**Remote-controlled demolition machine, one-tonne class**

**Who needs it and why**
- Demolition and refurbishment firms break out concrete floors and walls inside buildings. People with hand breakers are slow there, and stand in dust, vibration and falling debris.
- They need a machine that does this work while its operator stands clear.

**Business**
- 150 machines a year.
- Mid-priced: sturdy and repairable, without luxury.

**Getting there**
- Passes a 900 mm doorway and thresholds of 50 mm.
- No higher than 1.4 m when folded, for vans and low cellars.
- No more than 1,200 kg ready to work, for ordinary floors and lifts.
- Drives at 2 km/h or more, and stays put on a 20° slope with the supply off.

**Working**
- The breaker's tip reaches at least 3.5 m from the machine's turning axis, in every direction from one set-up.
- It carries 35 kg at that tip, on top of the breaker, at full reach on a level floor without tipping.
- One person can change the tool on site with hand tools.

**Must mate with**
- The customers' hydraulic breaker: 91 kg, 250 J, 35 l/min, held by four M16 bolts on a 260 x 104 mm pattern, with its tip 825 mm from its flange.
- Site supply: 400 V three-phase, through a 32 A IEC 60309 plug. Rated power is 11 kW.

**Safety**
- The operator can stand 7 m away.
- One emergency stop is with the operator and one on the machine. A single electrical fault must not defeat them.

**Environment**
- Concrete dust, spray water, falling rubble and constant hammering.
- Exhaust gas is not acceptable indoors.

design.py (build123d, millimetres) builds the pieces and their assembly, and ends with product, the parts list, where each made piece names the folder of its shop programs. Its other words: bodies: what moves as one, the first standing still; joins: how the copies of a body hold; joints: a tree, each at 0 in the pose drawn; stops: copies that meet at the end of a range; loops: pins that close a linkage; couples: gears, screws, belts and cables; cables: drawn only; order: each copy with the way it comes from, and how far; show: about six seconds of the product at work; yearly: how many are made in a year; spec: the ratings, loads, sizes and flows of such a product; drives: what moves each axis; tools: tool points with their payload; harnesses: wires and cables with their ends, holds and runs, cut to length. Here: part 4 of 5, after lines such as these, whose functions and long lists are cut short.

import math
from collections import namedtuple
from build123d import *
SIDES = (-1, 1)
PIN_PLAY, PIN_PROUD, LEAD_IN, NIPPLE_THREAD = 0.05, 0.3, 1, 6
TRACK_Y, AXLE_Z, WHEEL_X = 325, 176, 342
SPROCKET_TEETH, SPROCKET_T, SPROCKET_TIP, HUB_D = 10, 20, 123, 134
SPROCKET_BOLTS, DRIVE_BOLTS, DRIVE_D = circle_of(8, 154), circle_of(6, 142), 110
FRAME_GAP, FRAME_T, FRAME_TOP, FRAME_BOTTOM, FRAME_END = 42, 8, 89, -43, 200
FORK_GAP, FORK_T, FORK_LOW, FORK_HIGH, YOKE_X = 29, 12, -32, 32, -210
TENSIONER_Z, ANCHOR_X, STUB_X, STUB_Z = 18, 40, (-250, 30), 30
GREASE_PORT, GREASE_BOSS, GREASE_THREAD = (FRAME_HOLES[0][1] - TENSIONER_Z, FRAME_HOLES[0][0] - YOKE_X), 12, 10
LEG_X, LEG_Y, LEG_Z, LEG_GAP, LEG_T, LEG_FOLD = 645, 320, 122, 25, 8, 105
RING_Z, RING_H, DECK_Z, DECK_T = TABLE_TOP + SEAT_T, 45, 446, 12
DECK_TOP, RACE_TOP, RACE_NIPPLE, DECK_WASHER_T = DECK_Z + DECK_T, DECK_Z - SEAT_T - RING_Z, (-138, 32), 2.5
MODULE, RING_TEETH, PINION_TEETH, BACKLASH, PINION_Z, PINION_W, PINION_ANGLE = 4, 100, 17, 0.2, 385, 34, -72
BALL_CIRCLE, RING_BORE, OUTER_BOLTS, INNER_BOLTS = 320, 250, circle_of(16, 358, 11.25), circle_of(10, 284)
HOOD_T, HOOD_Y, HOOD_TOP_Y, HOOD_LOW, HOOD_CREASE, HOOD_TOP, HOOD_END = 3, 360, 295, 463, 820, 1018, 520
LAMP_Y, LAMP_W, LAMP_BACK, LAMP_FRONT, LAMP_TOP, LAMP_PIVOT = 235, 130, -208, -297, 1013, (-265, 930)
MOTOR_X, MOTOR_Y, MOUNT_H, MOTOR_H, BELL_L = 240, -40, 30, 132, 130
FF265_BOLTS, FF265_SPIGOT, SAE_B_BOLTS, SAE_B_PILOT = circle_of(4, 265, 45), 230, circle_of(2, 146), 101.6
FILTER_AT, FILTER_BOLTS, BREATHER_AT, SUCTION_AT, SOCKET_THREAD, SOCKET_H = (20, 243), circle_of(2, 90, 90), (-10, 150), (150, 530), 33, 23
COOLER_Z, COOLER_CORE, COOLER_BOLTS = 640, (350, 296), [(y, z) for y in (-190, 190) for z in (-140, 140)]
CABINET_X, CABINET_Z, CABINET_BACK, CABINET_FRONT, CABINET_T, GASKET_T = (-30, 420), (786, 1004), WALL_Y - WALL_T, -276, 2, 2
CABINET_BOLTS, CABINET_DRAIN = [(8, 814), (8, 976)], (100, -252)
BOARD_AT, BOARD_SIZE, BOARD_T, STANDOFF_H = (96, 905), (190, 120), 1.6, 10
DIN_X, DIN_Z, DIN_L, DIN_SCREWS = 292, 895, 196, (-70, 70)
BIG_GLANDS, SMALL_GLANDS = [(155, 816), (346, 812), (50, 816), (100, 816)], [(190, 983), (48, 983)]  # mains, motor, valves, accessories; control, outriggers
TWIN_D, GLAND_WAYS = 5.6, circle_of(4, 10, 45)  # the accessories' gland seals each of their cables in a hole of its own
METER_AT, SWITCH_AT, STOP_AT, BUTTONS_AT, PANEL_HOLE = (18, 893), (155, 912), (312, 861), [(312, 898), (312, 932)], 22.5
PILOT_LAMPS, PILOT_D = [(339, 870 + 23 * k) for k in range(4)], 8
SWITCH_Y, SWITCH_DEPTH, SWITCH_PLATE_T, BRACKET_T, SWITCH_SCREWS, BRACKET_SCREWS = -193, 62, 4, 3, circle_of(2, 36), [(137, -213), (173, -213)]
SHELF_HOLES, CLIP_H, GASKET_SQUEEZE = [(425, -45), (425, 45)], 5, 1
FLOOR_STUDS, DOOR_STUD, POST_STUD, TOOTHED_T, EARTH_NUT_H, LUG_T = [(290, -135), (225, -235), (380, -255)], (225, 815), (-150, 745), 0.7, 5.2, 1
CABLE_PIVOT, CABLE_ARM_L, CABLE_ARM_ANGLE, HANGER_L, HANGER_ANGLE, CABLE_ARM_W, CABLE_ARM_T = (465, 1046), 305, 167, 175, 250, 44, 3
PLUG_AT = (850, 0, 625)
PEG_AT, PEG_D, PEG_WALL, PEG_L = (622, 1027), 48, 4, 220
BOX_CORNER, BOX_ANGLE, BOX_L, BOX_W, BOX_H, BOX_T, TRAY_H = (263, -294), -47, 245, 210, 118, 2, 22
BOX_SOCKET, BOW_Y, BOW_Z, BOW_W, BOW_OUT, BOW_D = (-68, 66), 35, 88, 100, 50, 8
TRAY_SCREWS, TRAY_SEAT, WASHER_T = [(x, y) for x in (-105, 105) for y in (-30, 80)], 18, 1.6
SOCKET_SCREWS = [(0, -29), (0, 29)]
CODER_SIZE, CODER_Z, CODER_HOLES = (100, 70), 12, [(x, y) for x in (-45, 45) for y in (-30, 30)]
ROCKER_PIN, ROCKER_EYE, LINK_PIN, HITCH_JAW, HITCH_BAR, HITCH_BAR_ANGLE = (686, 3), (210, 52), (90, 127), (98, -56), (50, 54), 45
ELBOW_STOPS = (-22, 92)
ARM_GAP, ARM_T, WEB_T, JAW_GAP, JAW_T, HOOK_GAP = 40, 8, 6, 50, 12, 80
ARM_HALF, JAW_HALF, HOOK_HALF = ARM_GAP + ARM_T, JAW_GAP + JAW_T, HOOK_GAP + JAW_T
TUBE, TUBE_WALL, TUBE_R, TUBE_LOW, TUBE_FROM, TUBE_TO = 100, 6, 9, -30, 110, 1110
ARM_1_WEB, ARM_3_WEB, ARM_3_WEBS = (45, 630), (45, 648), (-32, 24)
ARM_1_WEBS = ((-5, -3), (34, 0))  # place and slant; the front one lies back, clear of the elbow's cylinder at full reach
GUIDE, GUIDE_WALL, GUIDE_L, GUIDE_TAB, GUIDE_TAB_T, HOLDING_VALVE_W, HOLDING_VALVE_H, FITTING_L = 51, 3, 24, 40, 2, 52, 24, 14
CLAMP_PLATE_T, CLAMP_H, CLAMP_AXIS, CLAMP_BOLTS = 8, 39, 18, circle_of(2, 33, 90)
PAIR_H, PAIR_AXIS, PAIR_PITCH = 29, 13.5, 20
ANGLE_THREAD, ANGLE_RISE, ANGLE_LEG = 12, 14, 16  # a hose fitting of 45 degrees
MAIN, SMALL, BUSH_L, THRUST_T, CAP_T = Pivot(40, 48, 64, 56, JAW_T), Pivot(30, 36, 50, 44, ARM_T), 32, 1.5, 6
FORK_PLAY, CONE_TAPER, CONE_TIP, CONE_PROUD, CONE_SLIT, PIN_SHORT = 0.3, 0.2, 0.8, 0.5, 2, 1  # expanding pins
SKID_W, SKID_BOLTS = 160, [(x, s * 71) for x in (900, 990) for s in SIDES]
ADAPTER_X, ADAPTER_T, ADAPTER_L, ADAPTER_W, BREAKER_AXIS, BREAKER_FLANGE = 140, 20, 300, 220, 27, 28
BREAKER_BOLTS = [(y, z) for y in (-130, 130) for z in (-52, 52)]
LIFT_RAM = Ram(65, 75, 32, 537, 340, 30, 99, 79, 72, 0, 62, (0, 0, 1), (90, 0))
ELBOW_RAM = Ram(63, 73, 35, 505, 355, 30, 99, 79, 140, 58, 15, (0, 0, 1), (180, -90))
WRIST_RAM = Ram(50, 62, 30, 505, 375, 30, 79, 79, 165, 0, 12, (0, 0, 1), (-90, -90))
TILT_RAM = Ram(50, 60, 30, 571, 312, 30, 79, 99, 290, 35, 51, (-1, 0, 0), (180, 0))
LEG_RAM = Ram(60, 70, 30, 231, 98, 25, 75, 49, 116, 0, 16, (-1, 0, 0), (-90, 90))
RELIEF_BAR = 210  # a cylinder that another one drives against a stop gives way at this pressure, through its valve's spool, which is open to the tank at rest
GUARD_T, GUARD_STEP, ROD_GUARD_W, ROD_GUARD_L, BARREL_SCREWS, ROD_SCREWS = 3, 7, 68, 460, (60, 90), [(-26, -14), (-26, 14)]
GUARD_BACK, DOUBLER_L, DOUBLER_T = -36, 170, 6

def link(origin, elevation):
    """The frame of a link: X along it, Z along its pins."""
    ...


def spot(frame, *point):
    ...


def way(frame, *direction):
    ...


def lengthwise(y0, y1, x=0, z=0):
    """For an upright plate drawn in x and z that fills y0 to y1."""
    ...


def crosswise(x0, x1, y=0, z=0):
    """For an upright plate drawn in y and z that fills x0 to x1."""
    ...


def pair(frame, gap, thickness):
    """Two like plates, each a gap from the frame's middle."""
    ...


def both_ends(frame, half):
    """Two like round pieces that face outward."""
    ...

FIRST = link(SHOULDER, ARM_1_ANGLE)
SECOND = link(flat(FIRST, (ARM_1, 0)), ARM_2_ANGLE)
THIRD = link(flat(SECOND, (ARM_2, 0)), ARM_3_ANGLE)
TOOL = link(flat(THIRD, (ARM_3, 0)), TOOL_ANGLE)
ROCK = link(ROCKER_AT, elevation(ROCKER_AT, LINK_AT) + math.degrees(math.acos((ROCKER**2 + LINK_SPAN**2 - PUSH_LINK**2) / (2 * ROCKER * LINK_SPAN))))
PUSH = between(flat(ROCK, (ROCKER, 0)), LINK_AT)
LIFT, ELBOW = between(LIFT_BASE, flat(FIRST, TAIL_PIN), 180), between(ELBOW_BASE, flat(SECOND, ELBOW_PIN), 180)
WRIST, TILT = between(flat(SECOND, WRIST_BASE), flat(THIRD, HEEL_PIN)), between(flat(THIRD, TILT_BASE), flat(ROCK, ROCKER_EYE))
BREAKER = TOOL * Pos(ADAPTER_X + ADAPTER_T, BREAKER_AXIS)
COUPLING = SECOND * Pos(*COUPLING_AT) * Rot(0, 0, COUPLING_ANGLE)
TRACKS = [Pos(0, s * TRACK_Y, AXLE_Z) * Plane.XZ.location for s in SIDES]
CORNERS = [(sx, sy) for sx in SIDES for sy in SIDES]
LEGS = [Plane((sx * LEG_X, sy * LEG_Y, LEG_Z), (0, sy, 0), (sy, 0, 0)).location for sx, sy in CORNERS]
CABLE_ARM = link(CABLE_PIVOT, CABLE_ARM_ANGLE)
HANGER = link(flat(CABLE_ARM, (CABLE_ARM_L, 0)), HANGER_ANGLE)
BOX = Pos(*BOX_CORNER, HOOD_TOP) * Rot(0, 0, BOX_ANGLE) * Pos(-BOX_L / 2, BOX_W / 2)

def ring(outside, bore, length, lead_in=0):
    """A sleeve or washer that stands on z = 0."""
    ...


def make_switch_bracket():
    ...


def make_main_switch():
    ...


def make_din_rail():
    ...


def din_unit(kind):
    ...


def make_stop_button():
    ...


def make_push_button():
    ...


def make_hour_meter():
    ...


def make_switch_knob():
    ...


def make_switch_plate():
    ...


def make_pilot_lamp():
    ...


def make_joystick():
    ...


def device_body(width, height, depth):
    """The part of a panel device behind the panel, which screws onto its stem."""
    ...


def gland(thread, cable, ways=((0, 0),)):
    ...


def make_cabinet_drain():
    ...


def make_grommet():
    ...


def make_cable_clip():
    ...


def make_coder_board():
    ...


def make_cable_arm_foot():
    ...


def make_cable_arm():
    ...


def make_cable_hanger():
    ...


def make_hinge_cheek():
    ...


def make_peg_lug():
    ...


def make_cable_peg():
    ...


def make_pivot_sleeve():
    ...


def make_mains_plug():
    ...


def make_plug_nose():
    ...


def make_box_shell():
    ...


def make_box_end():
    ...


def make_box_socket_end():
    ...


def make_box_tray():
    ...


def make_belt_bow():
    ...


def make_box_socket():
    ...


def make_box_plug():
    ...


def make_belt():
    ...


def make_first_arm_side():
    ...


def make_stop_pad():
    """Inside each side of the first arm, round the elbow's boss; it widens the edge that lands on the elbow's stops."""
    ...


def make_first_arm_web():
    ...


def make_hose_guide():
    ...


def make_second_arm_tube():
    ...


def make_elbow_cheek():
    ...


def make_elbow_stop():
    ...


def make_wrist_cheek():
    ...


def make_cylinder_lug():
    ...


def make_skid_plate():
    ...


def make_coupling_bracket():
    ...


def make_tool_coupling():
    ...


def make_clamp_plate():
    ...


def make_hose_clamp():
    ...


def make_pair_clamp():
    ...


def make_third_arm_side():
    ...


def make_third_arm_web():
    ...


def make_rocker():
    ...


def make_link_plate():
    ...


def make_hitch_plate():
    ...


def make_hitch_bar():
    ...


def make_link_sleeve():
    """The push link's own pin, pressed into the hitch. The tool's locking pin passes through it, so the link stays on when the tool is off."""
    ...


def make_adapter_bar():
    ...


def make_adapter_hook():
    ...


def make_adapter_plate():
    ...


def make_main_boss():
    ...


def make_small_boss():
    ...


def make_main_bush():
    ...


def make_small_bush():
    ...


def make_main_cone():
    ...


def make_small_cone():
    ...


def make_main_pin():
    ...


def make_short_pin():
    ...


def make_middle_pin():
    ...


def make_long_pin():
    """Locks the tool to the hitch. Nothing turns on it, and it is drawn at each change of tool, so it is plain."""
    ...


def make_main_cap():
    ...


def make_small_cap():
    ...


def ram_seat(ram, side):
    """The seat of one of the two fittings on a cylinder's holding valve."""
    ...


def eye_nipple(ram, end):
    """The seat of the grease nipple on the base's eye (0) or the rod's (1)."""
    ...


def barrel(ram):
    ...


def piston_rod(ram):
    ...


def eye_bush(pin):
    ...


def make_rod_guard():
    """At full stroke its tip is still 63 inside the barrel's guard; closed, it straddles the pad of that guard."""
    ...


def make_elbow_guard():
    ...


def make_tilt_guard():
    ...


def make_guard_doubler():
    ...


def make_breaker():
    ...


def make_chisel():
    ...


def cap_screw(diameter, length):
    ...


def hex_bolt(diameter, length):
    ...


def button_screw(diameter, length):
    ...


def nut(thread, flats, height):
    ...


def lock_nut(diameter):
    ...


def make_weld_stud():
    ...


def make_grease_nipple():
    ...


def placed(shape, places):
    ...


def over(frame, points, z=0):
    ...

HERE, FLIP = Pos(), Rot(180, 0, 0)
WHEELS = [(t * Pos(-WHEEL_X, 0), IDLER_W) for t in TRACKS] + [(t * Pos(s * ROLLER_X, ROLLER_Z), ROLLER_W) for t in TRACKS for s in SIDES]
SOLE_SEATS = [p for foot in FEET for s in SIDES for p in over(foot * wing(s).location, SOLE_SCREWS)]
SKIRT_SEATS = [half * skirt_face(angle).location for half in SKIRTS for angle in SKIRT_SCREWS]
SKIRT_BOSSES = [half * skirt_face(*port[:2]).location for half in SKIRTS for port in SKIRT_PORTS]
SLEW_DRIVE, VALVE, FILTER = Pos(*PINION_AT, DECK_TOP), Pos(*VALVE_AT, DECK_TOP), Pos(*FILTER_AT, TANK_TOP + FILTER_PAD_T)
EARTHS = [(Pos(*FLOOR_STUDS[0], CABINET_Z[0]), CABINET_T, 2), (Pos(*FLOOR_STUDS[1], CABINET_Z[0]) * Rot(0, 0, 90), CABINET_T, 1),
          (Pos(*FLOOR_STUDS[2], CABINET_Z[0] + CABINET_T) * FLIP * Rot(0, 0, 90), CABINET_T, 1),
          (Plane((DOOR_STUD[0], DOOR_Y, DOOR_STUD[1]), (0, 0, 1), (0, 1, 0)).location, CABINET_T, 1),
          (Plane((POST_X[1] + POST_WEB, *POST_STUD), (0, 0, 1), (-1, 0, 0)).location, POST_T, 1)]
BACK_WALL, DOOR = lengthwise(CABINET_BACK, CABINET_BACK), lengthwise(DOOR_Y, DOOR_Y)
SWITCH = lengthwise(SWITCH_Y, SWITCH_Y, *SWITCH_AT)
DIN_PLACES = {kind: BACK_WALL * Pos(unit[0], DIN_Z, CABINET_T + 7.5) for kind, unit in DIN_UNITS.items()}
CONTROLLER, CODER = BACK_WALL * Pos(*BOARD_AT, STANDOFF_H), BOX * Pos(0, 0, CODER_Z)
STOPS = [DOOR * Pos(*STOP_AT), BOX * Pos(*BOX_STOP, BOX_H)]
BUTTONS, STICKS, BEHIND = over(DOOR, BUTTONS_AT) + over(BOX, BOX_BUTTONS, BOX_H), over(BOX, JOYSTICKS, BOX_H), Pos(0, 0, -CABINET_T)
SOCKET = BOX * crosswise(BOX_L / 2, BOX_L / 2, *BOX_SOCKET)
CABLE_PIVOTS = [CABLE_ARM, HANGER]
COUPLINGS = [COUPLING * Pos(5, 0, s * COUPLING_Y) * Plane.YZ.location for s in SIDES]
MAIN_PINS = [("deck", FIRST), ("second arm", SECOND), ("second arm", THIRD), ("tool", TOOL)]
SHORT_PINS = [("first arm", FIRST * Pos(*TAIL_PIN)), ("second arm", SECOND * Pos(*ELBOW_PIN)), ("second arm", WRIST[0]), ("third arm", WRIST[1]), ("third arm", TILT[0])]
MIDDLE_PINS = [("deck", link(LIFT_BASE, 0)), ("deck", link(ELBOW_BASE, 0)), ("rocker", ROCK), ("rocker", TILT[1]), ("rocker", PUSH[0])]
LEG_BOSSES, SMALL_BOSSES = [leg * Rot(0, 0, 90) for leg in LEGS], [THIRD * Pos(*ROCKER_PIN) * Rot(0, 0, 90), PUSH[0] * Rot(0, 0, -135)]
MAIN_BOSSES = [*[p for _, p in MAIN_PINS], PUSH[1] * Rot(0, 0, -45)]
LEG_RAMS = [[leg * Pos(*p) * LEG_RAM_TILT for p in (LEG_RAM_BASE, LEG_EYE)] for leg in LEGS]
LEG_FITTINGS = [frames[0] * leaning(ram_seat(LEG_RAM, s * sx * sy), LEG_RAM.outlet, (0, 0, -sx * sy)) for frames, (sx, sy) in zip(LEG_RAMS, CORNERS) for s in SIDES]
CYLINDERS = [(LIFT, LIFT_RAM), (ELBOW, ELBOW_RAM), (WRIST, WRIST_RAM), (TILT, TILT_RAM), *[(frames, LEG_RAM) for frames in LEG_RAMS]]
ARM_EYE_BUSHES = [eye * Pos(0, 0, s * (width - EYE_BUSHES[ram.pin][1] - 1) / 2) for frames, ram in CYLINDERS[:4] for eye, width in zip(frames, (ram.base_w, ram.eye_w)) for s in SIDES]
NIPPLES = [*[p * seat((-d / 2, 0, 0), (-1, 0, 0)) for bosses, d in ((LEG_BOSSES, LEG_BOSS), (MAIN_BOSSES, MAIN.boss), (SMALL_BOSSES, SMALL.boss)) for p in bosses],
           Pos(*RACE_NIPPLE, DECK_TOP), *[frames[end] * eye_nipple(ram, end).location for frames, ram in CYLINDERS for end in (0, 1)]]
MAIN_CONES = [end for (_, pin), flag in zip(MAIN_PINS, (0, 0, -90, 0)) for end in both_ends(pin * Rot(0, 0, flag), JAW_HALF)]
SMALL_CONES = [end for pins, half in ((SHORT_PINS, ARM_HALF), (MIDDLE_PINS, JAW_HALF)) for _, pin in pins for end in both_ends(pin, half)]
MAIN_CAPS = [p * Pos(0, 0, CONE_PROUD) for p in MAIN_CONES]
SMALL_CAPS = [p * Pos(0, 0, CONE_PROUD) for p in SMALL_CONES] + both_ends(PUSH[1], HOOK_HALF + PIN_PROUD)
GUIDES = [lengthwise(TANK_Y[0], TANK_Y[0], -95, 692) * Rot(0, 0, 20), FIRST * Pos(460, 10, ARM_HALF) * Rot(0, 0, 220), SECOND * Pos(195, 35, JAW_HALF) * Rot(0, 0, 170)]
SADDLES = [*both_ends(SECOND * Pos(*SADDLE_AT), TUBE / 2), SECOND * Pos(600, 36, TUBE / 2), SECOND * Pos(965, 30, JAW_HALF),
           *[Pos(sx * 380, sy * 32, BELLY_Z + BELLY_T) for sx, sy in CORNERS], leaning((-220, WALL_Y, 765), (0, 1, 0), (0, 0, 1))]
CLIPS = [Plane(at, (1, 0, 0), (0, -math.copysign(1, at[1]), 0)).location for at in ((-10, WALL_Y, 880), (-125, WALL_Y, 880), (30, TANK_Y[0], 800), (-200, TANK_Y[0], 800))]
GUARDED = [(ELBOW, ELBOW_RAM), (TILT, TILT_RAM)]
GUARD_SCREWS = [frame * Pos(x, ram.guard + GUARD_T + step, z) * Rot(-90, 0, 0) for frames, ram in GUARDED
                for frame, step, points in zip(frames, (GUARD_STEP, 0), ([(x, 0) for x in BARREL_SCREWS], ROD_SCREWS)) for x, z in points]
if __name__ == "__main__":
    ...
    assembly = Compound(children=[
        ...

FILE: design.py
        BACK_WALL * Pos(DIN_X, DIN_Z, CABINET_T) * make_din_rail(),  # DIN rail-1
        *placed(cap_screw(4, 6), [BACK_WALL * Pos(DIN_X + x, DIN_Z, CABINET_T + 1) for x in DIN_SCREWS]),  # Rail screw
        DIN_PLACES["contactor"] * din_unit("contactor"),  # Contactor-1
        DIN_PLACES["starter"] * din_unit("starter"),  # Soft starter-1
        DIN_PLACES["breaker"] * din_unit("breaker"),  # Circuit breaker-1
        DIN_PLACES["supply"] * din_unit("supply"),  # Power supply-1
        *placed(gland(25, 13.5), [p * FLIP for p in over(BACK_WALL, BIG_GLANDS[:3])]),  # Large gland
        BACK_WALL * Pos(*BIG_GLANDS[3]) * FLIP * gland(25, TWIN_D, GLAND_WAYS),  # Multiple gland-1
        *placed(nut(25, 30, 6), over(BACK_WALL, BIG_GLANDS, CABINET_T)),  # Large gland nut
        *placed(gland(16, 9), [p * FLIP for p in over(BACK_WALL, SMALL_GLANDS)]),  # Small gland
        *placed(nut(16, 22, 5), [*over(BACK_WALL, SMALL_GLANDS, CABINET_T), Pos(*CABINET_DRAIN, CABINET_Z[0] + CABINET_T)]),  # Small gland nut
        Pos(*CABINET_DRAIN, CABINET_Z[0]) * FLIP * make_cabinet_drain(),  # Cabinet drain-1
        DOOR * Pos(*SWITCH_AT) * make_switch_plate(),  # Switch plate-1
        DOOR * Pos(*SWITCH_AT, SWITCH_PLATE_T) * make_switch_knob(),  # Switch knob-1
        HERE * make_switch_bracket(),  # Switch bracket-1
        *placed(button_screw(6, 12), [p * FLIP for p in over(HERE, BRACKET_SCREWS, CABINET_Z[0])]),  # Bracket screw
        SWITCH * make_main_switch(),  # Main switch-1
        *placed(cap_screw(4, 10), [p * FLIP for p in over(SWITCH, SWITCH_SCREWS, -BRACKET_T)]),  # Switch screw
        *placed(make_pilot_lamp(), over(DOOR, PILOT_LAMPS)),  # Pilot lamp
        DOOR * Pos(*METER_AT) * make_hour_meter(),  # Hour meter-1
        *placed(nut(22, 27, 6), over(DOOR, [METER_AT, SWITCH_AT], -CABINET_T - 6)),  # Meter nut
        *placed(make_stop_button(), STOPS),  # Stop button
        *placed(make_push_button(), BUTTONS),  # Push button
        *placed(device_body(30, 30, 38), [p * BEHIND for p in STOPS + BUTTONS]),  # Contact block
        *placed(make_grommet(), over(HERE, SHELF_HOLES, HOOD_TOP - HOOD_T)),  # Grommet
        link(CABLE_PIVOT, 180) * make_cable_arm_foot(),  # Cable arm foot-1
        CABLE_ARM * FLIP * make_cable_arm(),  # Cable arm-1
        HANGER * FLIP * make_cable_hanger(),  # Cable hanger-1
        *placed(make_hinge_cheek(), pair(CABLE_ARM * FLIP, CABLE_ARM_W / 2, CABLE_ARM_T)),  # Hinge cheek
        lengthwise(-ARM_T / 2, ARM_T / 2) * make_peg_lug(),  # Peg lug-1
        lengthwise(-PEG_L / 2, PEG_L / 2, *PEG_AT) * make_cable_peg(),  # Cable peg-1
        *placed(make_pivot_sleeve(), [p * Pos(0, 0, CABLE_ARM_T - CABLE_ARM_W / 2) for p in CABLE_PIVOTS]),  # Pivot sleeve
        *placed(hex_bolt(10, 65), [both_ends(p, CABLE_ARM_W / 2 + CABLE_ARM_T)[0] for p in CABLE_PIVOTS]),  # Cable arm bolt
        *placed(lock_nut(10), [both_ends(p, CABLE_ARM_W / 2 + CABLE_ARM_T)[1] for p in CABLE_PIVOTS]),  # Cable arm nut
        Pos(*PLUG_AT) * make_mains_plug(),  # Mains plug-1
        Pos(*PLUG_AT) * make_plug_nose(),  # Plug nose-1
        BOX * make_box_shell(),  # Box shell-1
        BOX * make_box_end(),  # Box end-1
        BOX * make_box_socket_end(),  # Box socket end-1
        *placed(make_belt_bow(), [BOX * Pos(BOX_L / 2, BOW_Y, BOW_Z), BOX * Pos(BOX_L / 2 - 10, BOW_Y, BOX_H) * Rot(0, -90, 0)]),  # Belt bow
        BOX * make_box_tray(),  # Box tray-1
        *placed(ring(12, 6.4, WASHER_T), over(BOX, TRAY_SCREWS, TRAY_SEAT - WASHER_T)),  # Tray washer
        *placed(button_screw(6, 12), [p * FLIP for p in over(BOX, TRAY_SCREWS, TRAY_SEAT - WASHER_T)]),  # Tray screw
        CODER * make_coder_board(),  # Coder board-1
        *placed(button_screw(2.9, 9.5), over(CODER, CODER_HOLES, BOARD_T)),  # Coder screw
        *placed(make_joystick(), STICKS),  # Joystick
        *placed(device_body(46, 46, 44), [p * BEHIND for p in STICKS]),  # Joystick base
        SOCKET * make_box_socket(),  # Box socket-1
        *placed(cap_screw(4, 10), over(SOCKET, SOCKET_SCREWS, 4)),  # Socket screw
        SOCKET * make_box_plug(),  # Box plug-1
        HERE * make_belt(),  # Belt-1
        *placed(make_first_arm_side(), pair(FIRST, ARM_GAP, ARM_T)),  # First arm side
        *placed(make_stop_pad(), pair(FIRST, ARM_GAP - JAW_T, JAW_T)),  # Stop pad
        *placed(make_first_arm_web(), [FIRST * Rot(0, 0, slant) * lengthwise(y, y + WEB_T) for y, slant in ARM_1_WEBS]),  # First arm web
        *placed(make_hose_guide(), GUIDES),  # Hose guide
        *placed(make_weld_stud(), [g * Pos(0, GUIDE_TAB) * FLIP for g in GUIDES]),  # Guide stud
        *placed(lock_nut(8), [g * Pos(0, GUIDE_TAB, GUIDE_TAB_T) for g in GUIDES]),  # Guide nut
        SECOND * crosswise(TUBE_FROM, TUBE_TO, TUBE_LOW + TUBE / 2) * make_second_arm_tube(),  # Second arm tube-1
        *placed(make_elbow_cheek(), pair(SECOND, JAW_GAP, JAW_T)),  # Elbow cheek
        *placed(make_elbow_stop(), pair(SECOND, JAW_GAP - JAW_T, JAW_T) + pair(SECOND, JAW_GAP - 2 * JAW_T, JAW_T)),  # Elbow stop
        *placed(make_wrist_cheek(), pair(SECOND, JAW_GAP, JAW_T)),  # Wrist cheek
        *placed(make_cylinder_lug(), pair(SECOND, ARM_GAP, ARM_T)),  # Cylinder lug
        SECOND * lengthwise(TUBE_LOW + TUBE, TUBE_LOW + TUBE + JAW_T) * make_skid_plate(),  # Skid plate-1
        *placed(hex_bolt(8, 12), over(SECOND * lengthwise(TUBE_LOW + TUBE, TUBE_LOW + TUBE), SKID_BOLTS)),  # Skid bolt
        *placed(make_coupling_bracket(), [COUPLING * FLIP, COUPLING]),  # Coupling bracket
        *placed(make_tool_coupling(), COUPLINGS),  # Tool coupling
        *placed(nut(22, 30, 8), [p * Pos(0, 0, -13) for p in COUPLINGS]),  # Coupling nut
        *placed(make_clamp_plate(), SADDLES),  # Clamp plate
        *placed(make_hose_clamp(), [p * Pos(0, 0, CLAMP_PLATE_T) for p in SADDLES[:2]]),  # Hose clamp
        *placed(make_pair_clamp(), [p * Pos(0, 0, CLAMP_PLATE_T) for p in SADDLES[2:]]),  # Pair clamp
        *placed(hex_bolt(6, 45), [b for p in SADDLES[:2] for b in over(p, CLAMP_BOLTS, CLAMP_PLATE_T + CLAMP_H)]),  # Clamp bolt
        *placed(hex_bolt(6, 35), [p * Pos(0, 0, CLAMP_PLATE_T + PAIR_H) for p in SADDLES[2:]]),  # Pair bolt
        *placed(make_cable_clip(), CLIPS),  # Cable clip
        *placed(make_third_arm_side(), pair(THIRD, ARM_GAP, ARM_T)),  # Third arm side
        *placed(make_third_arm_web(), [THIRD * lengthwise(y, y + WEB_T) for y in ARM_3_WEBS]),  # Third arm web
        *placed(make_main_boss(), [p * Pos(0, 0, -ARM_HALF) for p in MAIN_BOSSES]),  # Main boss
        *placed(make_main_bush(), [end for p in MAIN_BOSSES for end in both_ends(p, ARM_HALF)]),  # Main bush
        *placed(make_small_boss(), [p * Pos(0, 0, -ARM_HALF) for p in SMALL_BOSSES]),  # Small boss
        *placed(make_grease_nipple(), NIPPLES),  # Grease nipple
        *placed(make_small_bush(), [end for p in SMALL_BOSSES for end in both_ends(p, ARM_HALF)]),  # Small bush
        *placed(make_rocker(), pair(ROCK, JAW_GAP, JAW_T)),  # Rocker
        *placed(make_link_plate(), pair(PUSH[0], 20, ARM_T)),  # Link plate
        *placed(make_hitch_plate(), pair(TOOL, JAW_GAP, JAW_T)),  # Hitch plate
        TOOL * Pos(*HITCH_BAR, 5 - HOOK_GAP) * Rot(0, 0, HITCH_BAR_ANGLE) * make_hitch_bar(),  # Hitch bar-1
        PUSH[1] * Pos(0, 0, 0.5 - HOOK_GAP) * make_link_sleeve(),  # Link sleeve-1
        *placed(make_adapter_hook(), pair(TOOL, HOOK_GAP, JAW_T)),  # Adapter hook
        TOOL * Pos(*HITCH_JAW) * make_adapter_bar(),  # Adapter bar-1
        BREAKER * crosswise(-ADAPTER_T, 0) * make_adapter_plate(),  # Adapter plate-1
        *placed(make_main_pin(), [p for _, p in MAIN_PINS]),  # Main pin
        *placed(make_short_pin(), [p for _, p in SHORT_PINS]),  # Short pin
        *placed(make_middle_pin(), [p for _, p in MIDDLE_PINS]),  # Middle pin
        PUSH[1] * make_long_pin(),  # Long pin-1
        *placed(make_main_cone(), MAIN_CONES),  # Main cone
        *placed(make_small_cone(), SMALL_CONES),  # Small cone
        *placed(make_main_cap(), MAIN_CAPS),  # Main cap
        *placed(make_small_cap(), SMALL_CAPS),  # Small cap
        *placed(hex_bolt(12, 25), [p * Pos(0, 0, CAP_T) for p in MAIN_CAPS + SMALL_CAPS]),  # Pin bolt
        LIFT[0] * barrel(LIFT_RAM),  # Lift cylinder-1
        LIFT[1] * piston_rod(LIFT_RAM),  # Lift rod-1
        ELBOW[0] * barrel(ELBOW_RAM),  # Elbow cylinder-1
        ELBOW[1] * piston_rod(ELBOW_RAM),  # Elbow rod-1
        WRIST[0] * barrel(WRIST_RAM),  # Wrist cylinder-1
        WRIST[1] * piston_rod(WRIST_RAM),  # Wrist rod-1
        TILT[0] * barrel(TILT_RAM),  # Tilt cylinder-1
        TILT[1] * piston_rod(TILT_RAM),  # Tilt rod-1
        *placed(eye_bush(SMALL.pin), ARM_EYE_BUSHES),  # Eye bush
        ELBOW[0] * make_elbow_guard(),  # Elbow guard-1
        TILT[0] * make_tilt_guard(),  # Tilt guard-1
        TILT[0] * Pos(0, TILT_RAM.guard + GUARD_STEP + GUARD_T) * lengthwise(0, DOUBLER_T) * make_guard_doubler(),  # Guard doubler-1
        *placed(make_rod_guard(), [frames[1] * Pos(0, ram.guard) for frames, ram in GUARDED]),  # Rod guard
        *placed(button_screw(8, 12), GUARD_SCREWS),  # Guard screw
        BREAKER * make_breaker(),  # Breaker-1
        BREAKER * make_chisel(),  # Chisel-1

        *placed(hex_bolt(16, 55), over(BREAKER * Plane.YZ.location, BREAKER_BOLTS, BREAKER_FLANGE)),  # Breaker bolt
    ])


# ---- Pieces

S355, S235, DC01, C45, CRMO, BRONZE = "structural steel S355", "mild steel S235", "steel DC01", "steel C45", "alloy steel 42CrMo4", "phosphor bronze"
ORANGE, YELLOW, OCHRE, BLACK, BROWN, GREY, LIGHT = (f"#{c} paint" for c in ("e0632a", "d2a020", "857544", "2f2e2d", "4b3733", "77726a", "b4b5b2"))
MADE = [
    (S355, BLACK, "Belly plate, Chassis side, Chassis end, Ring table, Lower seat, Upper seat, Skirt boss, Frame stub, Drive tube, Fork plate, Far fork plate, Fork yoke, Front plate, "
                  "Lashing lug, Link plate, Hitch plate, Hitch bar, Adapter hook, Adapter bar, Adapter plate, Deck, Deck edge, Tank runner, Tank socket, Filter pad, Hatch ring, "
                  "Hatch cover, Guard doubler, Deck rib"),
    (S355, GREY, "Beam floor, Beam cheek, Beam back, Beam cap, Beam top, Leg side, Leg belly, Leg boss, Foot, Lashing tube, Clamp plate"),
    (S355, BROWN, "Inner frame, Outer frame, Frame roof, Frame tie, Fork rail, Keeper rail, Tensioner anchor"),
    (S355, YELLOW, "First arm side, First arm web, Stop pad, Second arm tube, Elbow cheek, Elbow stop, Wrist cheek, Cylinder lug, Skid plate, Main boss"),
    (S355, OCHRE, "Tower plate, Third arm side, Third arm web, Rocker, Small boss"),
    (S355, "zinc steel", "Torque plate, Pinion washer, Pivot sleeve"),
    (S235, BLACK, "Ring skirt, Tank tub, Tank lid, Tank side, Bay wall, Cabinet post, Coupling bracket, Elbow guard, Tilt guard, Rod guard, Cable arm foot, Cable arm, Cable hanger, "
                  "Lamp guard, Lamp roof, Far tank side, Tail plate, Outer tail plate, Hinge cheek, Peg lug, Cable peg"),
    (S235, GREY, "Rib cap, Leg back, Leg ridge, Beam cover"),
    (S235, YELLOW, "Rear panel, Near rear cheek, Far rear cheek"),
    (S235, ORANGE, "Upper rub rail, Lower rub rail"),
    (S235, LIGHT, "Belt bow"),
    (DC01, ORANGE, "Near hood side, Far hood side, Near hood front, Far hood front, Hood bridge"),
    (DC01, LIGHT, "Cabinet, Cabinet end, Cabinet frame, Cabinet door, Switch bracket, Box shell, Box end, Box socket end"),
    (C45, BROWN, "Roller"),
    (C45, BLACK, "Idler"),
    (C45, "zinc steel", "Idler axle, Roller axle, Main cone, Small cone"),
    (CRMO, "blackened steel", "Leg pin, Leg eye pin, Main pin, Short pin, Middle pin, Long pin, Link sleeve, Seal sleeve, Pinion"),
    ("wear steel 450 HB", BLACK, "Sprocket"),
    ("wear steel 450 HB", "blackened steel", "Main cap, Small cap"),  # they bridge the cones under the bolts' full pull
    (BRONZE, "bronze", "Main bush, Small bush, Leg bush"),
    ("rubber NBR", "black rubber", "Sole, Hatch seal"),
    ("foam", "black rubber", "Door gasket"),
    ("PA12", "dark grey plastic", "Box tray"),
    ("FR4", "green plastic", "Controller board, Coder board"),
]
COARSE = {4: 0.7, 6: 1, 8: 1.25, 10: 1.5, 12: 1.75}


def thread(diameter, start, end, male=False, pitch=None):
    return {"male": male, "d": diameter, "pitch": pitch or COARSE.get(diameter, 1.5), "from": start, "to": end}


def tapped(diameter, points, z0, z1):
    return [thread(diameter, (x, y, z0), (x, y, z1)) for x, y in points]


def stem(diameter, length, pitch=None):
    return [thread(diameter, (0, 0, 0), (0, 0, -length), True, pitch)]


def bought(name, finish, grams, threads=(), **more):
    return {"bought": name, "finish": finish, "grams": grams, **({"threads": threads} if threads else {}), **more}


def cylinder_pieces(name, ram, grams):
    sold_as = f"compact welded hydraulic cylinder {ram.bore}/{ram.rod} x {ram.stroke}, 210 bar, with double counterbalance valve that relieves at {RELIEF_BAR} bar"
    pads = lambda points, y: [thread(8, (x, y, z), (x, y - 11, z)) for x, z in points if ram.guard]
    eyes = [[thread(NIPPLE_THREAD, *[spot(eye_nipple(ram, end).location, 0, 0, z) for z in (0, -6)])] for end in (0, 1)]
    ports = [thread(ANGLE_THREAD, *[tuple(ram_seat(ram, s) - Vector(ram.outlet) * depth) for depth in (0, 13)], pitch=1.5) for s in SIDES if ram is LEG_RAM]
    return {f"{name} cylinder": bought(sold_as, "#1f2023 paint", grams[0], eyes[0] + ports + pads([(x, 0) for x in BARREL_SCREWS], ram.guard + GUARD_STEP), material=S355),
            f"{name} rod": bought(sold_as, "chrome", grams[1], eyes[1] + pads(ROD_SCREWS, ram.guard), material=C45)}


def end_threads(diameter, half, depth):
    return [thread(diameter, (0, 0, s * half), (0, 0, s * (half - depth))) for s in SIDES]


CENTRE = [(0, 0)]
WHEEL_DRIVE = "hydraulic track motor with planetary gear, 600 Nm, 58 rpm at 20 l/min, with counterbalance valve and spring-applied multi-disc parking brake 750 Nm"
WHEEL_BEARING = "taper roller bearing 30204, 20 x 47 x 15.25"
SLEW_RING = "sealed four-point slewing ball bearing 408 x 250 x 51, 100 teeth of module 4"
ORBITAL = "orbital hydraulic motor 160 cm3, SAE A, with crossover relief valves and spring-applied multi-disc brake 400 Nm, released through a shuttle valve"
UNION = "hydraulic rotary union, 6 ways, with slip ring 5 x 4 A"
MAINS_MOTOR = "three-phase motor 400 V 11 kW 1450 rpm, IEC 132 B35"
PUMP = "load-sensing axial piston pump 28 cm3, 165 bar, with power limiter, SAE B"
HAMMER = "hydraulic breaker (percussion cylinder with piston and accumulator) 250 J, 35 l/min, with 50 mm moil point"
ISOLATOR = "reversing main switch 1-0-2, 3-pole 400 V 32 A, base mounting, with door coupling shaft"
PIECES = {name: {"folder": name.lower().replace(" ", "_"), "material": material, "finish": finish} for material, finish, names in MADE for name in names.split(", ")}
PIECES |= {name: {"bought": size} for size, names in {
    "ISO4762 M4x6": "Rail screw", "ISO4762 M4x10": "Socket screw, Switch screw", "ISO4762 M6x12": "Cabinet screw", "ISO4762 M6x14": "Keeper screw, Post screw",
    "ISO4762 M8x16": "Torque screw, Wall screw", "ISO4762 M6x16": "Manifold screw", "ISO4762 M8x20": "Swivel screw, Valve screw, Filter screw",
    "ISO4762 M8x25": "Tank screw", "ISO4762 M8x35": "Sprocket screw",
    "ISO4762 M10x20": "Drive screw", "ISO4762 M12x25": "Slew motor screw", "ISO4762 M12x35": "Pump screw", "ISO4762 M12x55": "Ring screw", "ISO4762 M12x60": "Deck screw",
    "ISO4017 M6x20": "Earth stud, Nose screw", "ISO4017 M6x35": "Pair bolt", "ISO4017 M6x45": "Clamp bolt", "ISO4032 M6": "Earth nut", "ISO4017 M8x16": "Hatch screw",
    "ISO4017 M10x25": "Roller bolt, Mount bolt", "ISO4017 M10x65": "Cable arm bolt", "ISO4017 M12x16": "Skirt bolt", "ISO4017 M12x25": "Pin bolt", "ISO4017 M12x30": "Tensioner bolt, Bell screw",
    "ISO4017 M16x55": "Breaker bolt", "ISO7380 M5x16": "Frame screw", "ISO7380 M6x12": "Door screw, Tray screw, Skirt screw, Cover screw, Bracket screw", "ISO7380 M8x12": "Guard screw",
    "ISO7380 M8x16": "Hood screw, Lamp screw", "ISO4017 M8x70": "Cooler screw", "ISO4017 M8x12": "Skid bolt",
    "ISO7380 M8x20": "Pinion screw", "ISO7380 M8x30": "Sole screw", "ISO10642 M10x25": "Idler screw", "ISO7045 M3x6": "Board screw",
    "TAPPING 2.9x9.5": "Coder screw", "ISO7040 M8": "Sole nut, Guide nut", "ISO7040 M10": "Cable arm nut", "ISO7089 M6": "Tray washer, Nose washer", "ISO7089 M12": "Deck washer",
    "CLINCH M4": "Small clinch nut", "CLINCH M6": "Clinch nut", "STANDOFF M3x10": "Standoff"}.items() for name in names.split(", ")}
PIECES |= {
    **cylinder_pieces("Lift", LIFT_RAM, (7500, 4600)), **cylinder_pieces("Elbow", ELBOW_RAM, (7600, 5000)), **cylinder_pieces("Wrist", WRIST_RAM, (6500, 3800)),
    **cylinder_pieces("Tilt", TILT_RAM, (6300, 4200)), **cylinder_pieces("Leg", LEG_RAM, (3900, 1700)),
    "Track": bought("rubber track 130 x 72 x 29", "black rubber", 17000, material="rubber"),
    "Track drive": bought(WHEEL_DRIVE, BLACK, 14000, tapped(10, DRIVE_BOLTS, -FRAME_GAP, -27)),
    "Drive hub": bought(WHEEL_DRIVE, GREY, 5000, tapped(8, SPROCKET_BOLTS, -SPROCKET_T / 2, -26)),
    "Tensioner": bought("track tensioner: grease cylinder with side ports and recoil spring, 250 long", BLACK, 2600,
                        [*tapped(12, CENTRE, 0, 24), *tapped(12, CENTRE, ANCHOR_X - YOKE_X, ANCHOR_X - YOKE_X - 24),
                         *[thread(GREASE_THREAD, (s * GREASE_BOSS, *GREASE_PORT), (s, *GREASE_PORT), pitch=1) for s in SIDES]]),
    "Grease valve": bought("fill and release nipple for a track tensioner, M10 x 1", "zinc steel", 28, stem(GREASE_THREAD, 9, 1)),
    "Port plug": bought("screw plug DIN 908, M10 x 1", "zinc steel", 7, stem(GREASE_THREAD, 8, 1)),
    "Bearing inner ring": bought(WHEEL_BEARING, "steel", 82),
    "Bearing outer ring": bought(WHEEL_BEARING, "steel", 44),
    "Grease nipple": bought("grease nipple DIN 71412 A, M6", "zinc steel", 3, stem(NIPPLE_THREAD, 5.5)),
    "Earth washer": bought("toothed lock washer DIN 6798 A, 6.4", "zinc steel", 0.35),
    "Wheel seal": bought("radial shaft seal with dust lip DIN 3760 AS 28 x 47 x 7, NBR", "black rubber", 14, material="rubber NBR"),
    "Weld nut": bought("hexagon weld nut DIN 929 M8", "steel", 6, tapped(8, CENTRE, 0, 6.5), material=S235),
    "Guide stud": bought("weld stud ISO 13918 M8 x 15", "steel", 6, stem(8, 15), material=S235),
    "Hose guide": bought("rubber-lined hose clamp DIN 3016, 51 x 20", "black rubber", 55),
    "Eye bush": bought("wrapped bronze plain bearing with grease holes ISO 3547, 30 x 34 x 30", "bronze", 45, material=BRONZE),
    "Leg eye bush": bought("wrapped bronze plain bearing with grease holes ISO 3547, 25 x 28 x 45", "bronze", 42, material=BRONZE),
    "Deck plug": bought("rubber blanking plug for a hole of 24", "black rubber", 8, material="rubber NBR"),
    "Outer race": bought(SLEW_RING, "blackened steel", 14000),
    "Inner race": bought(SLEW_RING, "blackened steel", 11000, tapped(12, INNER_BOLTS, RACE_TOP, RACE_TOP - 28)),
    "Swivel": bought(UNION, BLACK, 8000),
    "Swivel spindle": bought(UNION, "steel", 5000),
    "Manifold": bought("hydraulic selector block with 4 double-blocking solenoid poppet valves, 24 V coils of 0.6 A", "zinc steel", 4200),
    "Slew motor": bought(ORBITAL, BLACK, 9500),
    "Slew shaft": bought(ORBITAL, "steel", 900, tapped(8, CENTRE, PINION_Z - DECK_TOP + 0.5, PINION_Z - DECK_TOP + 20)),
    "Motor": bought(MAINS_MOTOR, "#46607a paint", 56000),
    "Motor rotor": bought(MAINS_MOTOR, "steel", 22000),
    "Jaw coupling": bought("keyed elastic jaw coupling 38 / 22.2", "steel", 1700),
    "Bell housing": bought("bell housing FF265 to SAE B, 130 long", "aluminium", 3200, tapped(12, SAE_B_BOLTS, BELL_L, BELL_L - 24) + tapped(12, FF265_BOLTS, 0, 16)),
    "Pump": bought(PUMP, BLACK, 13000),
    "Pump shaft": bought(PUMP, "steel", 3000),
    "Rubber mount": bought("rubber-metal buffer 44 x 30, M10", "black rubber", 120, stem(10, 10) + tapped(10, CENTRE, MOUNT_H, MOUNT_H - 13)),
    "Breather": bought("filler breather with oil level and temperature switch 24 V, M33 x 2", "black plastic", 300, stem(SOCKET_THREAD, 14, 2)),
    "Suction elbow": bought("adjustable elbow fitting ISO 6149 M33 x 2", "zinc steel", 340, stem(SOCKET_THREAD, 14, 2)),
    "Drain elbow": bought("adjustable reducing elbow fitting ISO 6149 M33 x 2 to M22 x 1.5", "zinc steel", 300, stem(SOCKET_THREAD, 14, 2)),
    "Sump plug": bought("magnetic port plug ISO 6149 M33 x 2 with O-ring", "zinc steel", 140, stem(SOCKET_THREAD, 14, 2)),
    "Sight glass": bought("oil level sight plug ISO 6149 M33 x 2 with O-ring", "aluminium", 45, stem(SOCKET_THREAD, 14, 2)),
    "Return filter": bought("tank-top return filter 60 l/min, 10 micron", "aluminium", 1400),
    "Valve block": bought("load-sensing proportional directional valve, 9 sections with work ports open to the tank at rest, 24 V coils of 0.6 A, with relief valve 165 bar", "#3c4046 paint", 34000),
    "Cooler": bought("oil cooler 4 kW with fan 24 V 60 W", "aluminium", 10000, tapped(8, COOLER_BOLTS, 0, -20)),
    "Lamp": bought("LED work lamp 24 V 20 W", "#3b3e46 paint", 1200, [thread(8, (LAMP_PIVOT[0], s * 62, LAMP_PIVOT[1]), (LAMP_PIVOT[0], s * 46, LAMP_PIVOT[1])) for s in SIDES]),
    "Switch trim": bought("rubber edge trim for 3 mm sheet, 265 long", "dark grey rubber", 20, material="rubber EPDM"),
    "Button trim": bought("rubber edge trim for 3 mm sheet, 390 long", "dark grey rubber", 28, material="rubber EPDM"),
    "Grip trim": bought("rubber edge trim for 3 mm sheet, 225 long", "dark grey rubber", 17, material="rubber EPDM"),
    "Hose trim": bought("rubber edge trim for 4 mm sheet, 915 long", "dark grey rubber", 70, material="rubber NBR"),
    "Grommet": bought("rubber grommet 18 x 26 x 4", "black rubber", 6, material="rubber EPDM"),
    "Hose clamp": bought("pipe clamp DIN 3015-1, 20, with cover plate", "grey plastic", 65),
    "Pair clamp": bought("twin pipe clamp DIN 3015-3, 2 x 12, with cover plate", "grey plastic", 40),
    "Cable clip": bought("self-adhesive cable clip for 5.6 mm", "black plastic", 2, material="PA6"),
    "DIN rail": bought("top-hat rail EN 60715 35 x 7.5, 196 long", "zinc steel", 65),
    "Contactor": bought("contactor 3-pole 400 V 32 A, coil 24 V DC, with auxiliary make contact, mirror contact and rail clip", "light grey plastic", 520),
    "Soft starter": bought("soft starter 400 V 25 A, control 24 V DC, with overload and phase-sequence trip contact and rail clip", "dark grey plastic", 600),
    "Circuit breaker": bought("circuit breaker 3-pole 400 V 25 A, curve D, with rail clip", "white plastic", 360),
    "Power supply": bought("power supply 400 V to 24 V 10 A, with input fuses and rail clip", "aluminium", 800),
    "Large gland": bought("cable gland M25 x 1.5", "grey plastic", 20, stem(25, 10)),
    "Multiple gland": bought("cable gland M25 x 1.5 with multi-hole sealing insert 4 x 6, IP68", "grey plastic", 22, stem(25, 10)),
    "Cabinet drain": bought("enclosure drain and breather plug M16 x 1.5, IP66", "grey plastic", 6, stem(16, 8)),
    "Large gland nut": bought("gland lock nut M25 x 1.5", "grey plastic", 4, tapped(25, CENTRE, 0, 6)),
    "Small gland": bought("cable gland M16 x 1.5", "grey plastic", 10, stem(16, 10)),
    "Small gland nut": bought("gland lock nut M16 x 1.5", "grey plastic", 2, tapped(16, CENTRE, 0, 5)),
    "Switch knob": bought("door coupling handle for a main switch, 22 mm", "black plastic", 30, stem(22, 14)),
    "Switch plate": bought("escutcheon plate 52 x 52 for a 22 mm handle", "white plastic", 10),
    "Pilot lamp": bought("snap-in LED indicator 8 mm, 24 V 0.4 W", "grey plastic", 3, material="PC"),
    "Main switch": bought(ISOLATOR, "grey plastic", 260, tapped(4, SWITCH_SCREWS, 0, 10)),
    "Hour meter": bought("hour meter 24 V, 22 mm mounting", "dark grey plastic", 60, stem(22, 14)),
    "Meter nut": bought("panel nut M22 x 1.5", "black plastic", 3, tapped(22, CENTRE, 0, 6)),
    "Stop button": bought("emergency stop mushroom head, 22 mm", "red plastic", 35, stem(22, 14)),
    "Push button": bought("push-button head, 22 mm", "black plastic", 15, stem(22, 14)),
    "Contact block": bought("switch contact block 24 V 10 A with mounting collar, 2 positive-opening break contacts and 1 make contact", "grey plastic", 25, tapped(22, CENTRE, 0, -14)),
    "Joystick": bought("joystick handle with boot and top switch", "black plastic", 70, stem(22, 14)),
    "Joystick base": bought("self-centring two-axis Hall joystick base 5 V", "black plastic", 140, tapped(22, CENTRE, 0, -14)),
    "Box socket": bought("heavy-duty bulkhead socket, 6 poles", "#8b9099 paint", 110),
    "Box plug": bought("heavy-duty hood plug, 6 poles, side entry", "#8b9099 paint", 190),
    "Mains plug": bought("plug IEC 60309 400 V 32 A 3P+E, IP67", "light grey plastic", 200),
    "Plug nose": bought("plug IEC 60309 400 V 32 A 3P+E, IP67", "#a8323c plastic", 250),
    "Belt": bought("padded waist belt with webbing and buckle", "dark grey fabric", 300, material="fabric"),
    "Tool coupling": bought("flat-face hydraulic bulkhead coupling ISO 16028, 12.5", "zinc steel", 700, stem(22, 22)),
    "Coupling nut": bought("bulkhead nut M22 x 1.5", "zinc steel", 25, tapped(22, CENTRE, 0, 8)),
    "Angle fitting": bought("adjustable 45 degree hose fitting ISO 6149 M12 x 1.5", "zinc steel", 45, stem(ANGLE_THREAD, 10, 1.5)),
    "Breaker": bought(HAMMER, "#6b6238 paint", 85000, material="ductile iron"),
    "Chisel": bought(HAMMER, "blackened steel", 6300, material=CRMO),
}
for piece, half in (("Main pin", JAW_HALF - PIN_SHORT), ("Short pin", ARM_HALF - PIN_SHORT), ("Middle pin", JAW_HALF - PIN_SHORT), ("Long pin", HOOK_HALF + PIN_PROUD)):
    PIECES[piece]["threads"] = end_threads(12, half, 22)
for piece, half in (("Idler axle", FORK_GAP), ("Roller axle", FRAME_GAP)):
    PIECES[piece]["threads"] = end_threads(10, half, 20)


# ---- Bodies, joins and order of assembly
# Every screw in a steel thread goes in with medium thread locker, which is not listed as a join

UP, DOWN, FRONT, REAR, NEAR, FAR = (0, 0, 1), (0, 0, -1), (-1, 0, 0), (1, 0, 0), (0, -1, 0), (0, 1, 0)
BODIES, JOINS, ORDER, JOINTS, LOOPS, COUPLES, AXES = {"chassis": ["Belly plate-1"]}, [], [], [], [], [], []


def some(name, count=1, unit=0):
    """The copies of a piece in one of several like units."""
    return [f"{name}-{unit * count + k + 1}" for k in range(count)]


def listed(copies):
    return copies.split(", ") if isinstance(copies, str) else copies


def put(copies, side, travel, **joins):
    """A step of the order; each keyword names a join and the copies that it is made to."""
    JOINS.extend([copy, other, how] for how, others in joins.items() for copy in listed(copies) for other in listed(others))
    return {"put": listed(copies), "from": side, "travel": travel}


def lead(copies, path, **joins):
    """A step with several straight moves, from the copies' place outward."""
    return {"put": put(copies, UP, 0, **joins)["put"], "path": path}


def join(copies, others, how="weld"):
    JOINS.extend([copy, other, how] for copy in listed(copies) for other in listed(others))


def group(name, *steps):
    return {"group": name, "steps": list(steps)}


def copies_in(steps):
    return [c for step in steps for c in (copies_in(step["steps"]) if "group" in step else step["put"]) if c[0] != "@"]


def build(body, *steps):
    """Adds steps to the order; what they put and no other body has belongs to this one."""
    ORDER.extend(steps)
    taken = {c for copies in BODIES.values() for c in copies}
    BODIES.setdefault(body, []).extend(c for c in copies_in(steps) if c not in taken)


def hinge(name, on, moves, frame, limits=None, **more):
    JOINTS.append({"name": name, "type": "hinge", "on": on, "moves": moves, "at": spot(frame, 0, 0), "axis": way(frame, 0, 0, 1), **({"range": limits} if limits else {}), **more})


def drive(joint, by, rated, peak, speed, **more):
    # The "brake" is a spring-applied disc brake on the slew motor and both track drives, and on a cylinder the oil behind its seated counterbalance valves.
    AXES.append({"joint": joint, "by": by, "rated": rated, "peak": peak, "speed": speed, "brake": True, **more})


def cylinder(name, copies, frames, base, works):
    """A cylinder swings on one body, and its rod is pinned to another."""
    BODIES[f"{name} barrel"], BODIES[f"{name} rod"] = copies[:1], copies[1:]
    hinge(f"{name} swing", base, f"{name} barrel", frames[0])
    JOINTS.append({"name": f"{name} stroke", "type": "slide", "on": f"{name} barrel", "moves": f"{name} rod", "at": spot(frames[1], 0, 0), "axis": way(frames[0], 1, 0, 0),
                   "range": [round(RAMS[copies[0].split()[0]].closed + s - math.dist(spot(frames[0], 0, 0), spot(frames[1], 0, 0)), 2) for s in (0, RAMS[copies[0].split()[0]].stroke)]})
    LOOPS.append({"between": [f"{name} rod", works], "at": spot(frames[1], 0, 0), "axis": way(frames[1], 0, 0, 1)})


RAMS = {"Lift": LIFT_RAM, "Elbow": ELBOW_RAM, "Wrist": WRIST_RAM, "Tilt": TILT_RAM, "Leg": LEG_RAM}
CLAMPS = some("Hose clamp", 2) + some("Pair clamp", len(SADDLES) - 2)


def greased(*numbers):
    return [put(f"Grease nipple-{n}", way(NIPPLES[n - 1], *UP), 70) for n in numbers]


def clamped(units, travel):
    return [put(copies, way(SADDLES[k], *UP), travel) for k in units for copies in (CLAMPS[k], some("Clamp bolt", 2, k) if k < 2 else some("Pair bolt", 1, k - 2))]


def earthed(unit):
    frame, out = EARTHS[unit][0], [(0, -200, 0)] * (unit < len(FLOOR_STUDS))
    return [lead(c, [way(frame, 0, 0, -55 if "stud" in c else 25), *out]) for c in some("Earth stud", 1, unit) + some("Earth washer", 1, unit) + some("Earth nut", 2, unit)]


def guided(number):
    return [put(f"{name}-{number}", way(GUIDES[number - 1], *UP), 40) for name in ("Hose guide", "Guide nut")]


def eyed(copies, unit):
    """A cylinder on the bench gets its bushes, and a grease nipple in each eye."""
    first, steps = len(NIPPLES) - 2 * (len(CYLINDERS) - unit) + 1, [put(copies, UP, 10)]
    for end, copy in enumerate(copies):
        bushes = some("Eye bush", 2, 2 * unit + end) if unit < 4 else some("Leg eye bush", 1, 2 * (unit - 4) + end)
        next(body for body in BODIES.values() if copy in body).extend([*bushes, f"Grease nipple-{first + end}"])
        steps += [put(bush, way(CYLINDERS[unit][0][0], 0, 0, s), 100, press=copy) for bush, s in zip(bushes, SIDES)]
    return steps + greased(first, first + 1)


def wheel_group(name, number, wheel, wheel_axle):
    inner, outer, sleeves, seals = (some(piece, 2, number) for piece in ("Bearing inner ring", "Bearing outer ring", "Seal sleeve", "Wheel seal"))
    BODIES[name] = [wheel, *outer, *seals]
    hinge(name, "chassis", name, WHEELS[number][0])
    join(inner + sleeves, wheel_axle, "press")
    join(outer + seals, wheel, "press")
    return [put(wheel, UP, 10), put(wheel_axle, FAR, 120), *[put(c, side, 40) for k, side in enumerate((FAR, NEAR)) for c in ([inner[k], outer[k]], sleeves[k], seals[k])]]


# The chassis is one MAG weldment. The ring's seat is faced on its middle box, and each beam is reamed by itself, before they are welded together.
build("chassis", put("Belly plate-1", UP, 10), put([*some("Chassis side", 2), *some("Clamp plate", 4, 1)], UP, 320, weld="Belly plate-1"),
      put(some("Chassis end", 2), UP, 320, weld=["Belly plate-1", *some("Chassis side", 2)]), put("Ring table-1", UP, 60, weld=some("Chassis side", 2) + some("Chassis end", 2)),
      put("Lower seat-1", UP, 60, weld="Ring table-1"))
for k, end in enumerate((FRONT, REAR)):
    floor, cheeks, back, top = some("Beam floor", 1, k), some("Beam cheek", 2, k), some("Beam back", 1, k), some("Beam top", 1, k)
    build("chassis", group(f"beam {k + 1}", put(floor, UP, 10), put(back + cheeks, UP, 40, weld=floor), put(some("Beam cap", 2, k), UP, 220, weld=back + cheeks[:1]),
                           put(top, UP, 40, weld=back + cheeks)),
          put(f"@beam {k + 1}", end, 160), *[put(cap, UP, 200, weld=side) for cap, side in zip(some("Rib cap", 2, k), some("Chassis side", 2))])
    join(floor, "Belly plate-1")
    join(back + top, some("Chassis side", 2))
for k, out in enumerate((NEAR, FAR)):
    inner, outer, between_plates = some("Inner frame", 1, k), some("Outer frame", 1, k), some("Tensioner anchor", 1, k) + some("Frame tie", 1, k) + some("Frame roof", 1, k)
    rails, stubs = some("Fork rail", 2, k), some("Frame stub", 2, k) + some("Drive tube", 1, k)
    build("chassis", put(stubs, out, 100, weld=some("Chassis side", 1, k)), put(inner, out, 130, weld=stubs), put(rails[k], out, 130, weld=inner),
          *[put(c, out, 130, weld=inner) for c in between_plates],
          group(f"outer frame {k + 1}", put(outer, UP, 10), put(rails[1 - k], (0, -out[1], 0), 30, weld=outer)), put(f"@outer frame {k + 1}", out, 130))
    join(outer, between_plates)

# Track units. Each idler's fork slides between its rails against the tensioner; here it belongs to the chassis
for k, (hand, out) in enumerate((("near", NEAR), ("far", FAR))):
    forks, yoke = some("Fork plate", 1, k) + some("Far fork plate", 1, k), some("Fork yoke", 1, k)
    bolts, unit = some("Tensioner bolt", 2, k), some("Track drive", 1, k) + some("Drive hub", 1, k)
    build("chassis", group(f"{hand} idler", *wheel_group(f"{hand} idler", k, f"Idler-{k + 1}", f"Idler axle-{k + 1}")),
          group(f"{hand} fork", put(yoke, UP, 10), put(forks, UP, 100, weld=yoke), put(some("Tensioner", 1, k), REAR, 40), put(bolts[0], FRONT, 200), put(f"@{hand} idler", FRONT, 200),
                put(some("Port plug", 1, k), (0, -out[1], 0), 40), *[put(c, side, 50) for c, side in zip(some("Idler screw", 2, k), (FAR, NEAR))]),
          put(f"@{hand} fork", DOWN, 260), put(bolts[1], REAR, 60), put(some("Grease valve", 1, k), out, 60), put(some("Keeper rail", 2, k), DOWN, 100),
          *[put(some("Frame screw", 6, k)[n::2], side, 40) for n, side in enumerate((FAR, NEAR))])
    for n, place in ((2 * k, "front"), (2 * k + 1, "rear")):
        roller = f"{hand} {place} roller"
        build("chassis", group(roller, *wheel_group(roller, n + 2, f"Roller-{n + 1}", f"Roller axle-{n + 1}")), put(f"@{roller}", DOWN, 130),
              *[put(c, side, 40) for c, side in zip(some("Roller bolt", 2, n), (FAR, NEAR))])
    BODIES[f"{hand} sprocket"] = [unit[1], f"Sprocket-{k + 1}", *some("Sprocket screw", 8, k)]
    build("chassis", put(unit, out, 320), lead(some("Drive screw", 6, k), [(0, -210 * out[1], 0), (80, 0, 0), (0, 0, 330)]), put(some("Sprocket", 1, k), out, 100),
          put(some("Sprocket screw", 8, k), out, 100),
          {"put": some("Track", 1, k), "in_place": "wound"})
    hinge(f"{hand} track", "chassis", f"{hand} sprocket", TRACKS[k] * Pos(WHEEL_X, 0))
    drive(f"{hand} track", unit, 600, 700, 348)
    COUPLES += [{"follows": follower, "drive": f"{hand} track", "between": [wheel, f"Sprocket-{k + 1}"], "belt": f"Track-{k + 1}"}
                for follower, wheel in ((f"{hand} idler", f"Idler-{k + 1}"), (f"{hand} front roller", f"Roller-{2 * k + 1}"), (f"{hand} rear roller", f"Roller-{2 * k + 2}"))]

# Outriggers
OUTRIGGERS = [f"{'front' if sx < 0 else 'rear'} {'near' if sy < 0 else 'far'} leg" for sx, sy in CORNERS]
for k, (name, (sx, sy), leg) in enumerate(zip(OUTRIGGERS, CORNERS, LEGS)):
    sides, inside, ram_copies = some("Leg side", 2, k), [f"Leg {part}-{k + 1}" for part in ("boss", "back", "belly")], [f"Leg cylinder-{k + 1}", f"Leg rod-{k + 1}"]
    foot, across = some("Foot", 1, k), (sy, 0, 0)
    hinge(name, "chassis", name, leg, [0, LEG_FOLD])
    cylinder(name, ram_copies, LEG_RAMS[k], "chassis", name)
    BODIES[f"{name} barrel"] += some("Angle fitting", 2, k)
    drive(name, ram_copies, 2200, 2900, 25)  # at 165 bar, with the foot down and on the longest lever; the manifold's solenoids choose which legs move
    build(name, group(f"{name} cylinder", *eyed(ram_copies, 4 + k), *[lead(f"Angle fitting-{n + 1}", [way(LEG_FITTINGS[n], 0, 0, 12), (0, 0, -60)]) for n in (2 * k + 1, 2 * k)]),
          group(name, put(sides[0], UP, 10), *[put(c, across, 90, weld=sides) for c in inside], put(sides[1], across, 40), put(some("Leg ridge", 1, k), (0, sy, 1), 60, weld=inside[1]),
                put(foot, DOWN, 40, weld=sides), put(some("Sole", 1, k), DOWN, 40),
                *[put(f"Sole {part}-{n + 1}", way(SOLE_SEATS[n], *side), 35) for n in range(4 * k, 4 * k + 4) for part, side in (("screw", DOWN), ("nut", UP))],
                *[put(c, (s * sy, 0, 0), 50, press=inside[0]) for c, s in zip(some("Leg bush", 2, k), SIDES)], *greased(k + 1), put(f"@{name} cylinder", (0, -sy, 0.1), 100),
                put(some("Leg eye pin", 1, k), across, 90, press=sides[1])), put(f"@{name}", (0, sy, 0), 420))
    build("chassis", put(some("Leg pin", 2, k), (sx, 0, 0), 120), put(some("Keeper screw", 2, k), (sx, 0, 0), 40))

# Slew ring and deck
BODIES["pinion"] = listed("Slew shaft-1, Pinion-1, Pinion washer-1, Pinion screw-1")
BODIES["pump rotor"] = listed("Motor rotor-1, Jaw coupling-1, Pump shaft-1")
BODIES["deck"] = listed("Inner race-1, Swivel spindle-1")
build("chassis", *clamped(range(4, 8), 340), lead("Manifold-1", [(0, 0, 60), (-230, 0, 0), (0, 0, 300)]), lead(some("Manifold screw", 2), [(0, 0, 80), (-200, 0, 0), (0, 0, 260)]),
      put("Swivel-1, Swivel spindle-1", UP, 260), put(some("Swivel screw", 4), UP, 140), put("Outer race-1, Inner race-1", UP, 140), put(some("Ring screw", 16), UP, 140),
      *[put(c, end, 40) for k, end in enumerate((FRONT, REAR)) for c in (some("Beam cover", 1, k), some("Cover screw", 2, k))])
build("deck", group("deck", put("Deck-1", UP, 10), put("Upper seat-1", DOWN, 40, weld="Deck-1"), put(some("Deck edge", 2) + some("Tower plate", 2), UP, 60, weld="Deck-1"),
                    put(some("Front plate", 2), FRONT, 160, weld="Deck-1"), put(some("Deck rib", 2) + some("Cabinet post", 2), UP, 60, weld="Deck-1"),
                    put("Tail plate-1", REAR, 80, weld=["Deck-1", *some("Deck rib", 2)]), put("Tail plate-2", REAR, 80, weld="Deck-1, Tail plate-1"),
                    *[put(f"Lashing lug-{n}", FRONT, 60, weld=f"Front plate-{n}") for n in (1, 2)], put("Lashing tube-1", NEAR, 160, weld="Lashing lug-1"),
                    put("Lashing tube-2", FAR, 160, weld="Lashing lug-2"), put("Rear panel-1", REAR, 200, weld="Deck-1, Tail plate-2"), put("Near rear cheek-1", NEAR, 100, weld="Rear panel-1"),
                    put("Far rear cheek-1", FAR, 100, weld="Rear panel-1"), put("Outer tail plate-1", REAR, 60, weld="Rear panel-1"), put("Cable arm foot-1", UP, 40, weld="Rear panel-1"), put(some("Weld nut", 2), DOWN, 40, weld="Rear panel-1"),
                    put("Peg lug-1", REAR, 60, weld="Rear panel-1"), put("Cable peg-1", NEAR, 160, weld="Peg lug-1")),
      put("@deck", UP, 120), put(some("Deck washer", len(INNER_BOLTS)), UP, 240), put(some("Deck screw", len(INNER_BOLTS)), UP, 240), *greased(12),
      put("Deck plug-1", UP, 240, press="Deck-1"), put("Torque plate-1", UP, 240), put(some("Torque screw", 2), UP, 240),
      group("slew drive", put("Slew motor-1, Slew shaft-1", UP, 10), put("Pinion-1", DOWN, 60), put("Pinion washer-1", DOWN, 20), put("Pinion screw-1", DOWN, 40)),
      put("@slew drive", UP, 120), put(some("Slew motor screw", 2), UP, 40))
for k, out in enumerate((NEAR, FAR)):
    half, bosses = some("Ring skirt", 1, k), [(n + 1, way(SKIRT_BOSSES[n], *UP)) for n in (2 * k, 2 * k + 1)]
    build("chassis", group(f"skirt {k + 1}", put(half, UP, 10), *[put(f"Skirt boss-{n}", outward, 20, weld=half) for n, outward in bosses],
                           *[put(f"Skirt bolt-{n}", outward, 30) for n, outward in bosses]),
          lead(f"@skirt {k + 1}", [(0, 50 * out[1], 0), (0, 0, -8.5), (0, 400 * out[1], 0)]),
          *[put(f"Skirt screw-{n + 1}", way(SKIRT_SEATS[n], *UP), 30) for n in range(4 * k, 4 * k + 4)])
hinge("slew", "chassis", "deck", Pos(0, 0, RING_Z + RING_H / 2))  # it turns all round, as oil and current reach the chassis through the swivel
hinge("slew pinion", "deck", "pinion", SLEW_DRIVE)
COUPLES.append({"follows": "slew pinion", "drive": "slew", "ratio": RING_TEETH / PINION_TEETH, "between": ["Pinion-1", "Outer race-1"]})
drive("slew", ["Slew motor-1", "Slew shaft-1"], 1600, 2000, 36)


# The arm, from the base outward
def pinned(piece, number):
    """Slides a pin home, and closes both ends with cone, cap and bolt."""
    pins = {"Main pin": MAIN_PINS, "Short pin": SHORT_PINS, "Middle pin": MIDDLE_PINS, "Long pin": [("tool", PUSH[1])]}[piece]
    size, unit = "Main" if pins is MAIN_PINS else "Small", number - 1 + {"Middle pin": len(SHORT_PINS), "Long pin": len(SHORT_PINS + MIDDLE_PINS)}.get(piece, 0)
    ends = some(f"{size} cone", 2, unit) * (piece != "Long pin") + some(f"{size} cap", 2, unit) + some("Pin bolt", 2, unit + len(MAIN_PINS) * (size == "Small"))
    build(pins[number - 1][0], put(f"{piece}-{number}", NEAR, 200), *[put(c, side, 30) for c, side in zip(ends, (NEAR, FAR) * 3)])


def bushed(size, numbers):
    return [put(c, side, 60, press=f"{size} boss-{n}") for n in numbers for c, side in zip(some(f"{size} bush", 2, n - 1), (NEAR, FAR))]


def boxed(sides, inside):
    """Welds bosses and webs between two side plates."""
    return [put(sides[0], UP, 10), *[put(c, FAR, 180, weld=sides) for c in inside], put(sides[1], FAR, 60)]


hinge("shoulder", "deck", "first arm", FIRST, [-75, 15], after={"elbow": 40})
# The elbow's cylinder stands on the deck, so its stroke covers this range with the shoulder 30 forward; in other poses the elbow's stops end the swing.
# Lowering the shoulder with the elbow on its stops pushes that cylinder in over its relief valve, with 65 kN.
hinge("elbow", "first arm", "second arm", SECOND, [-1, ELBOW_STOPS[1]], after={"shoulder": -30})
hinge("wrist", "second arm", "third arm", THIRD, [-6, 110])
hinge("tilt", "third arm", "tool", TOOL, [-3, 150])
hinge("rocker", "third arm", "rocker", ROCK)
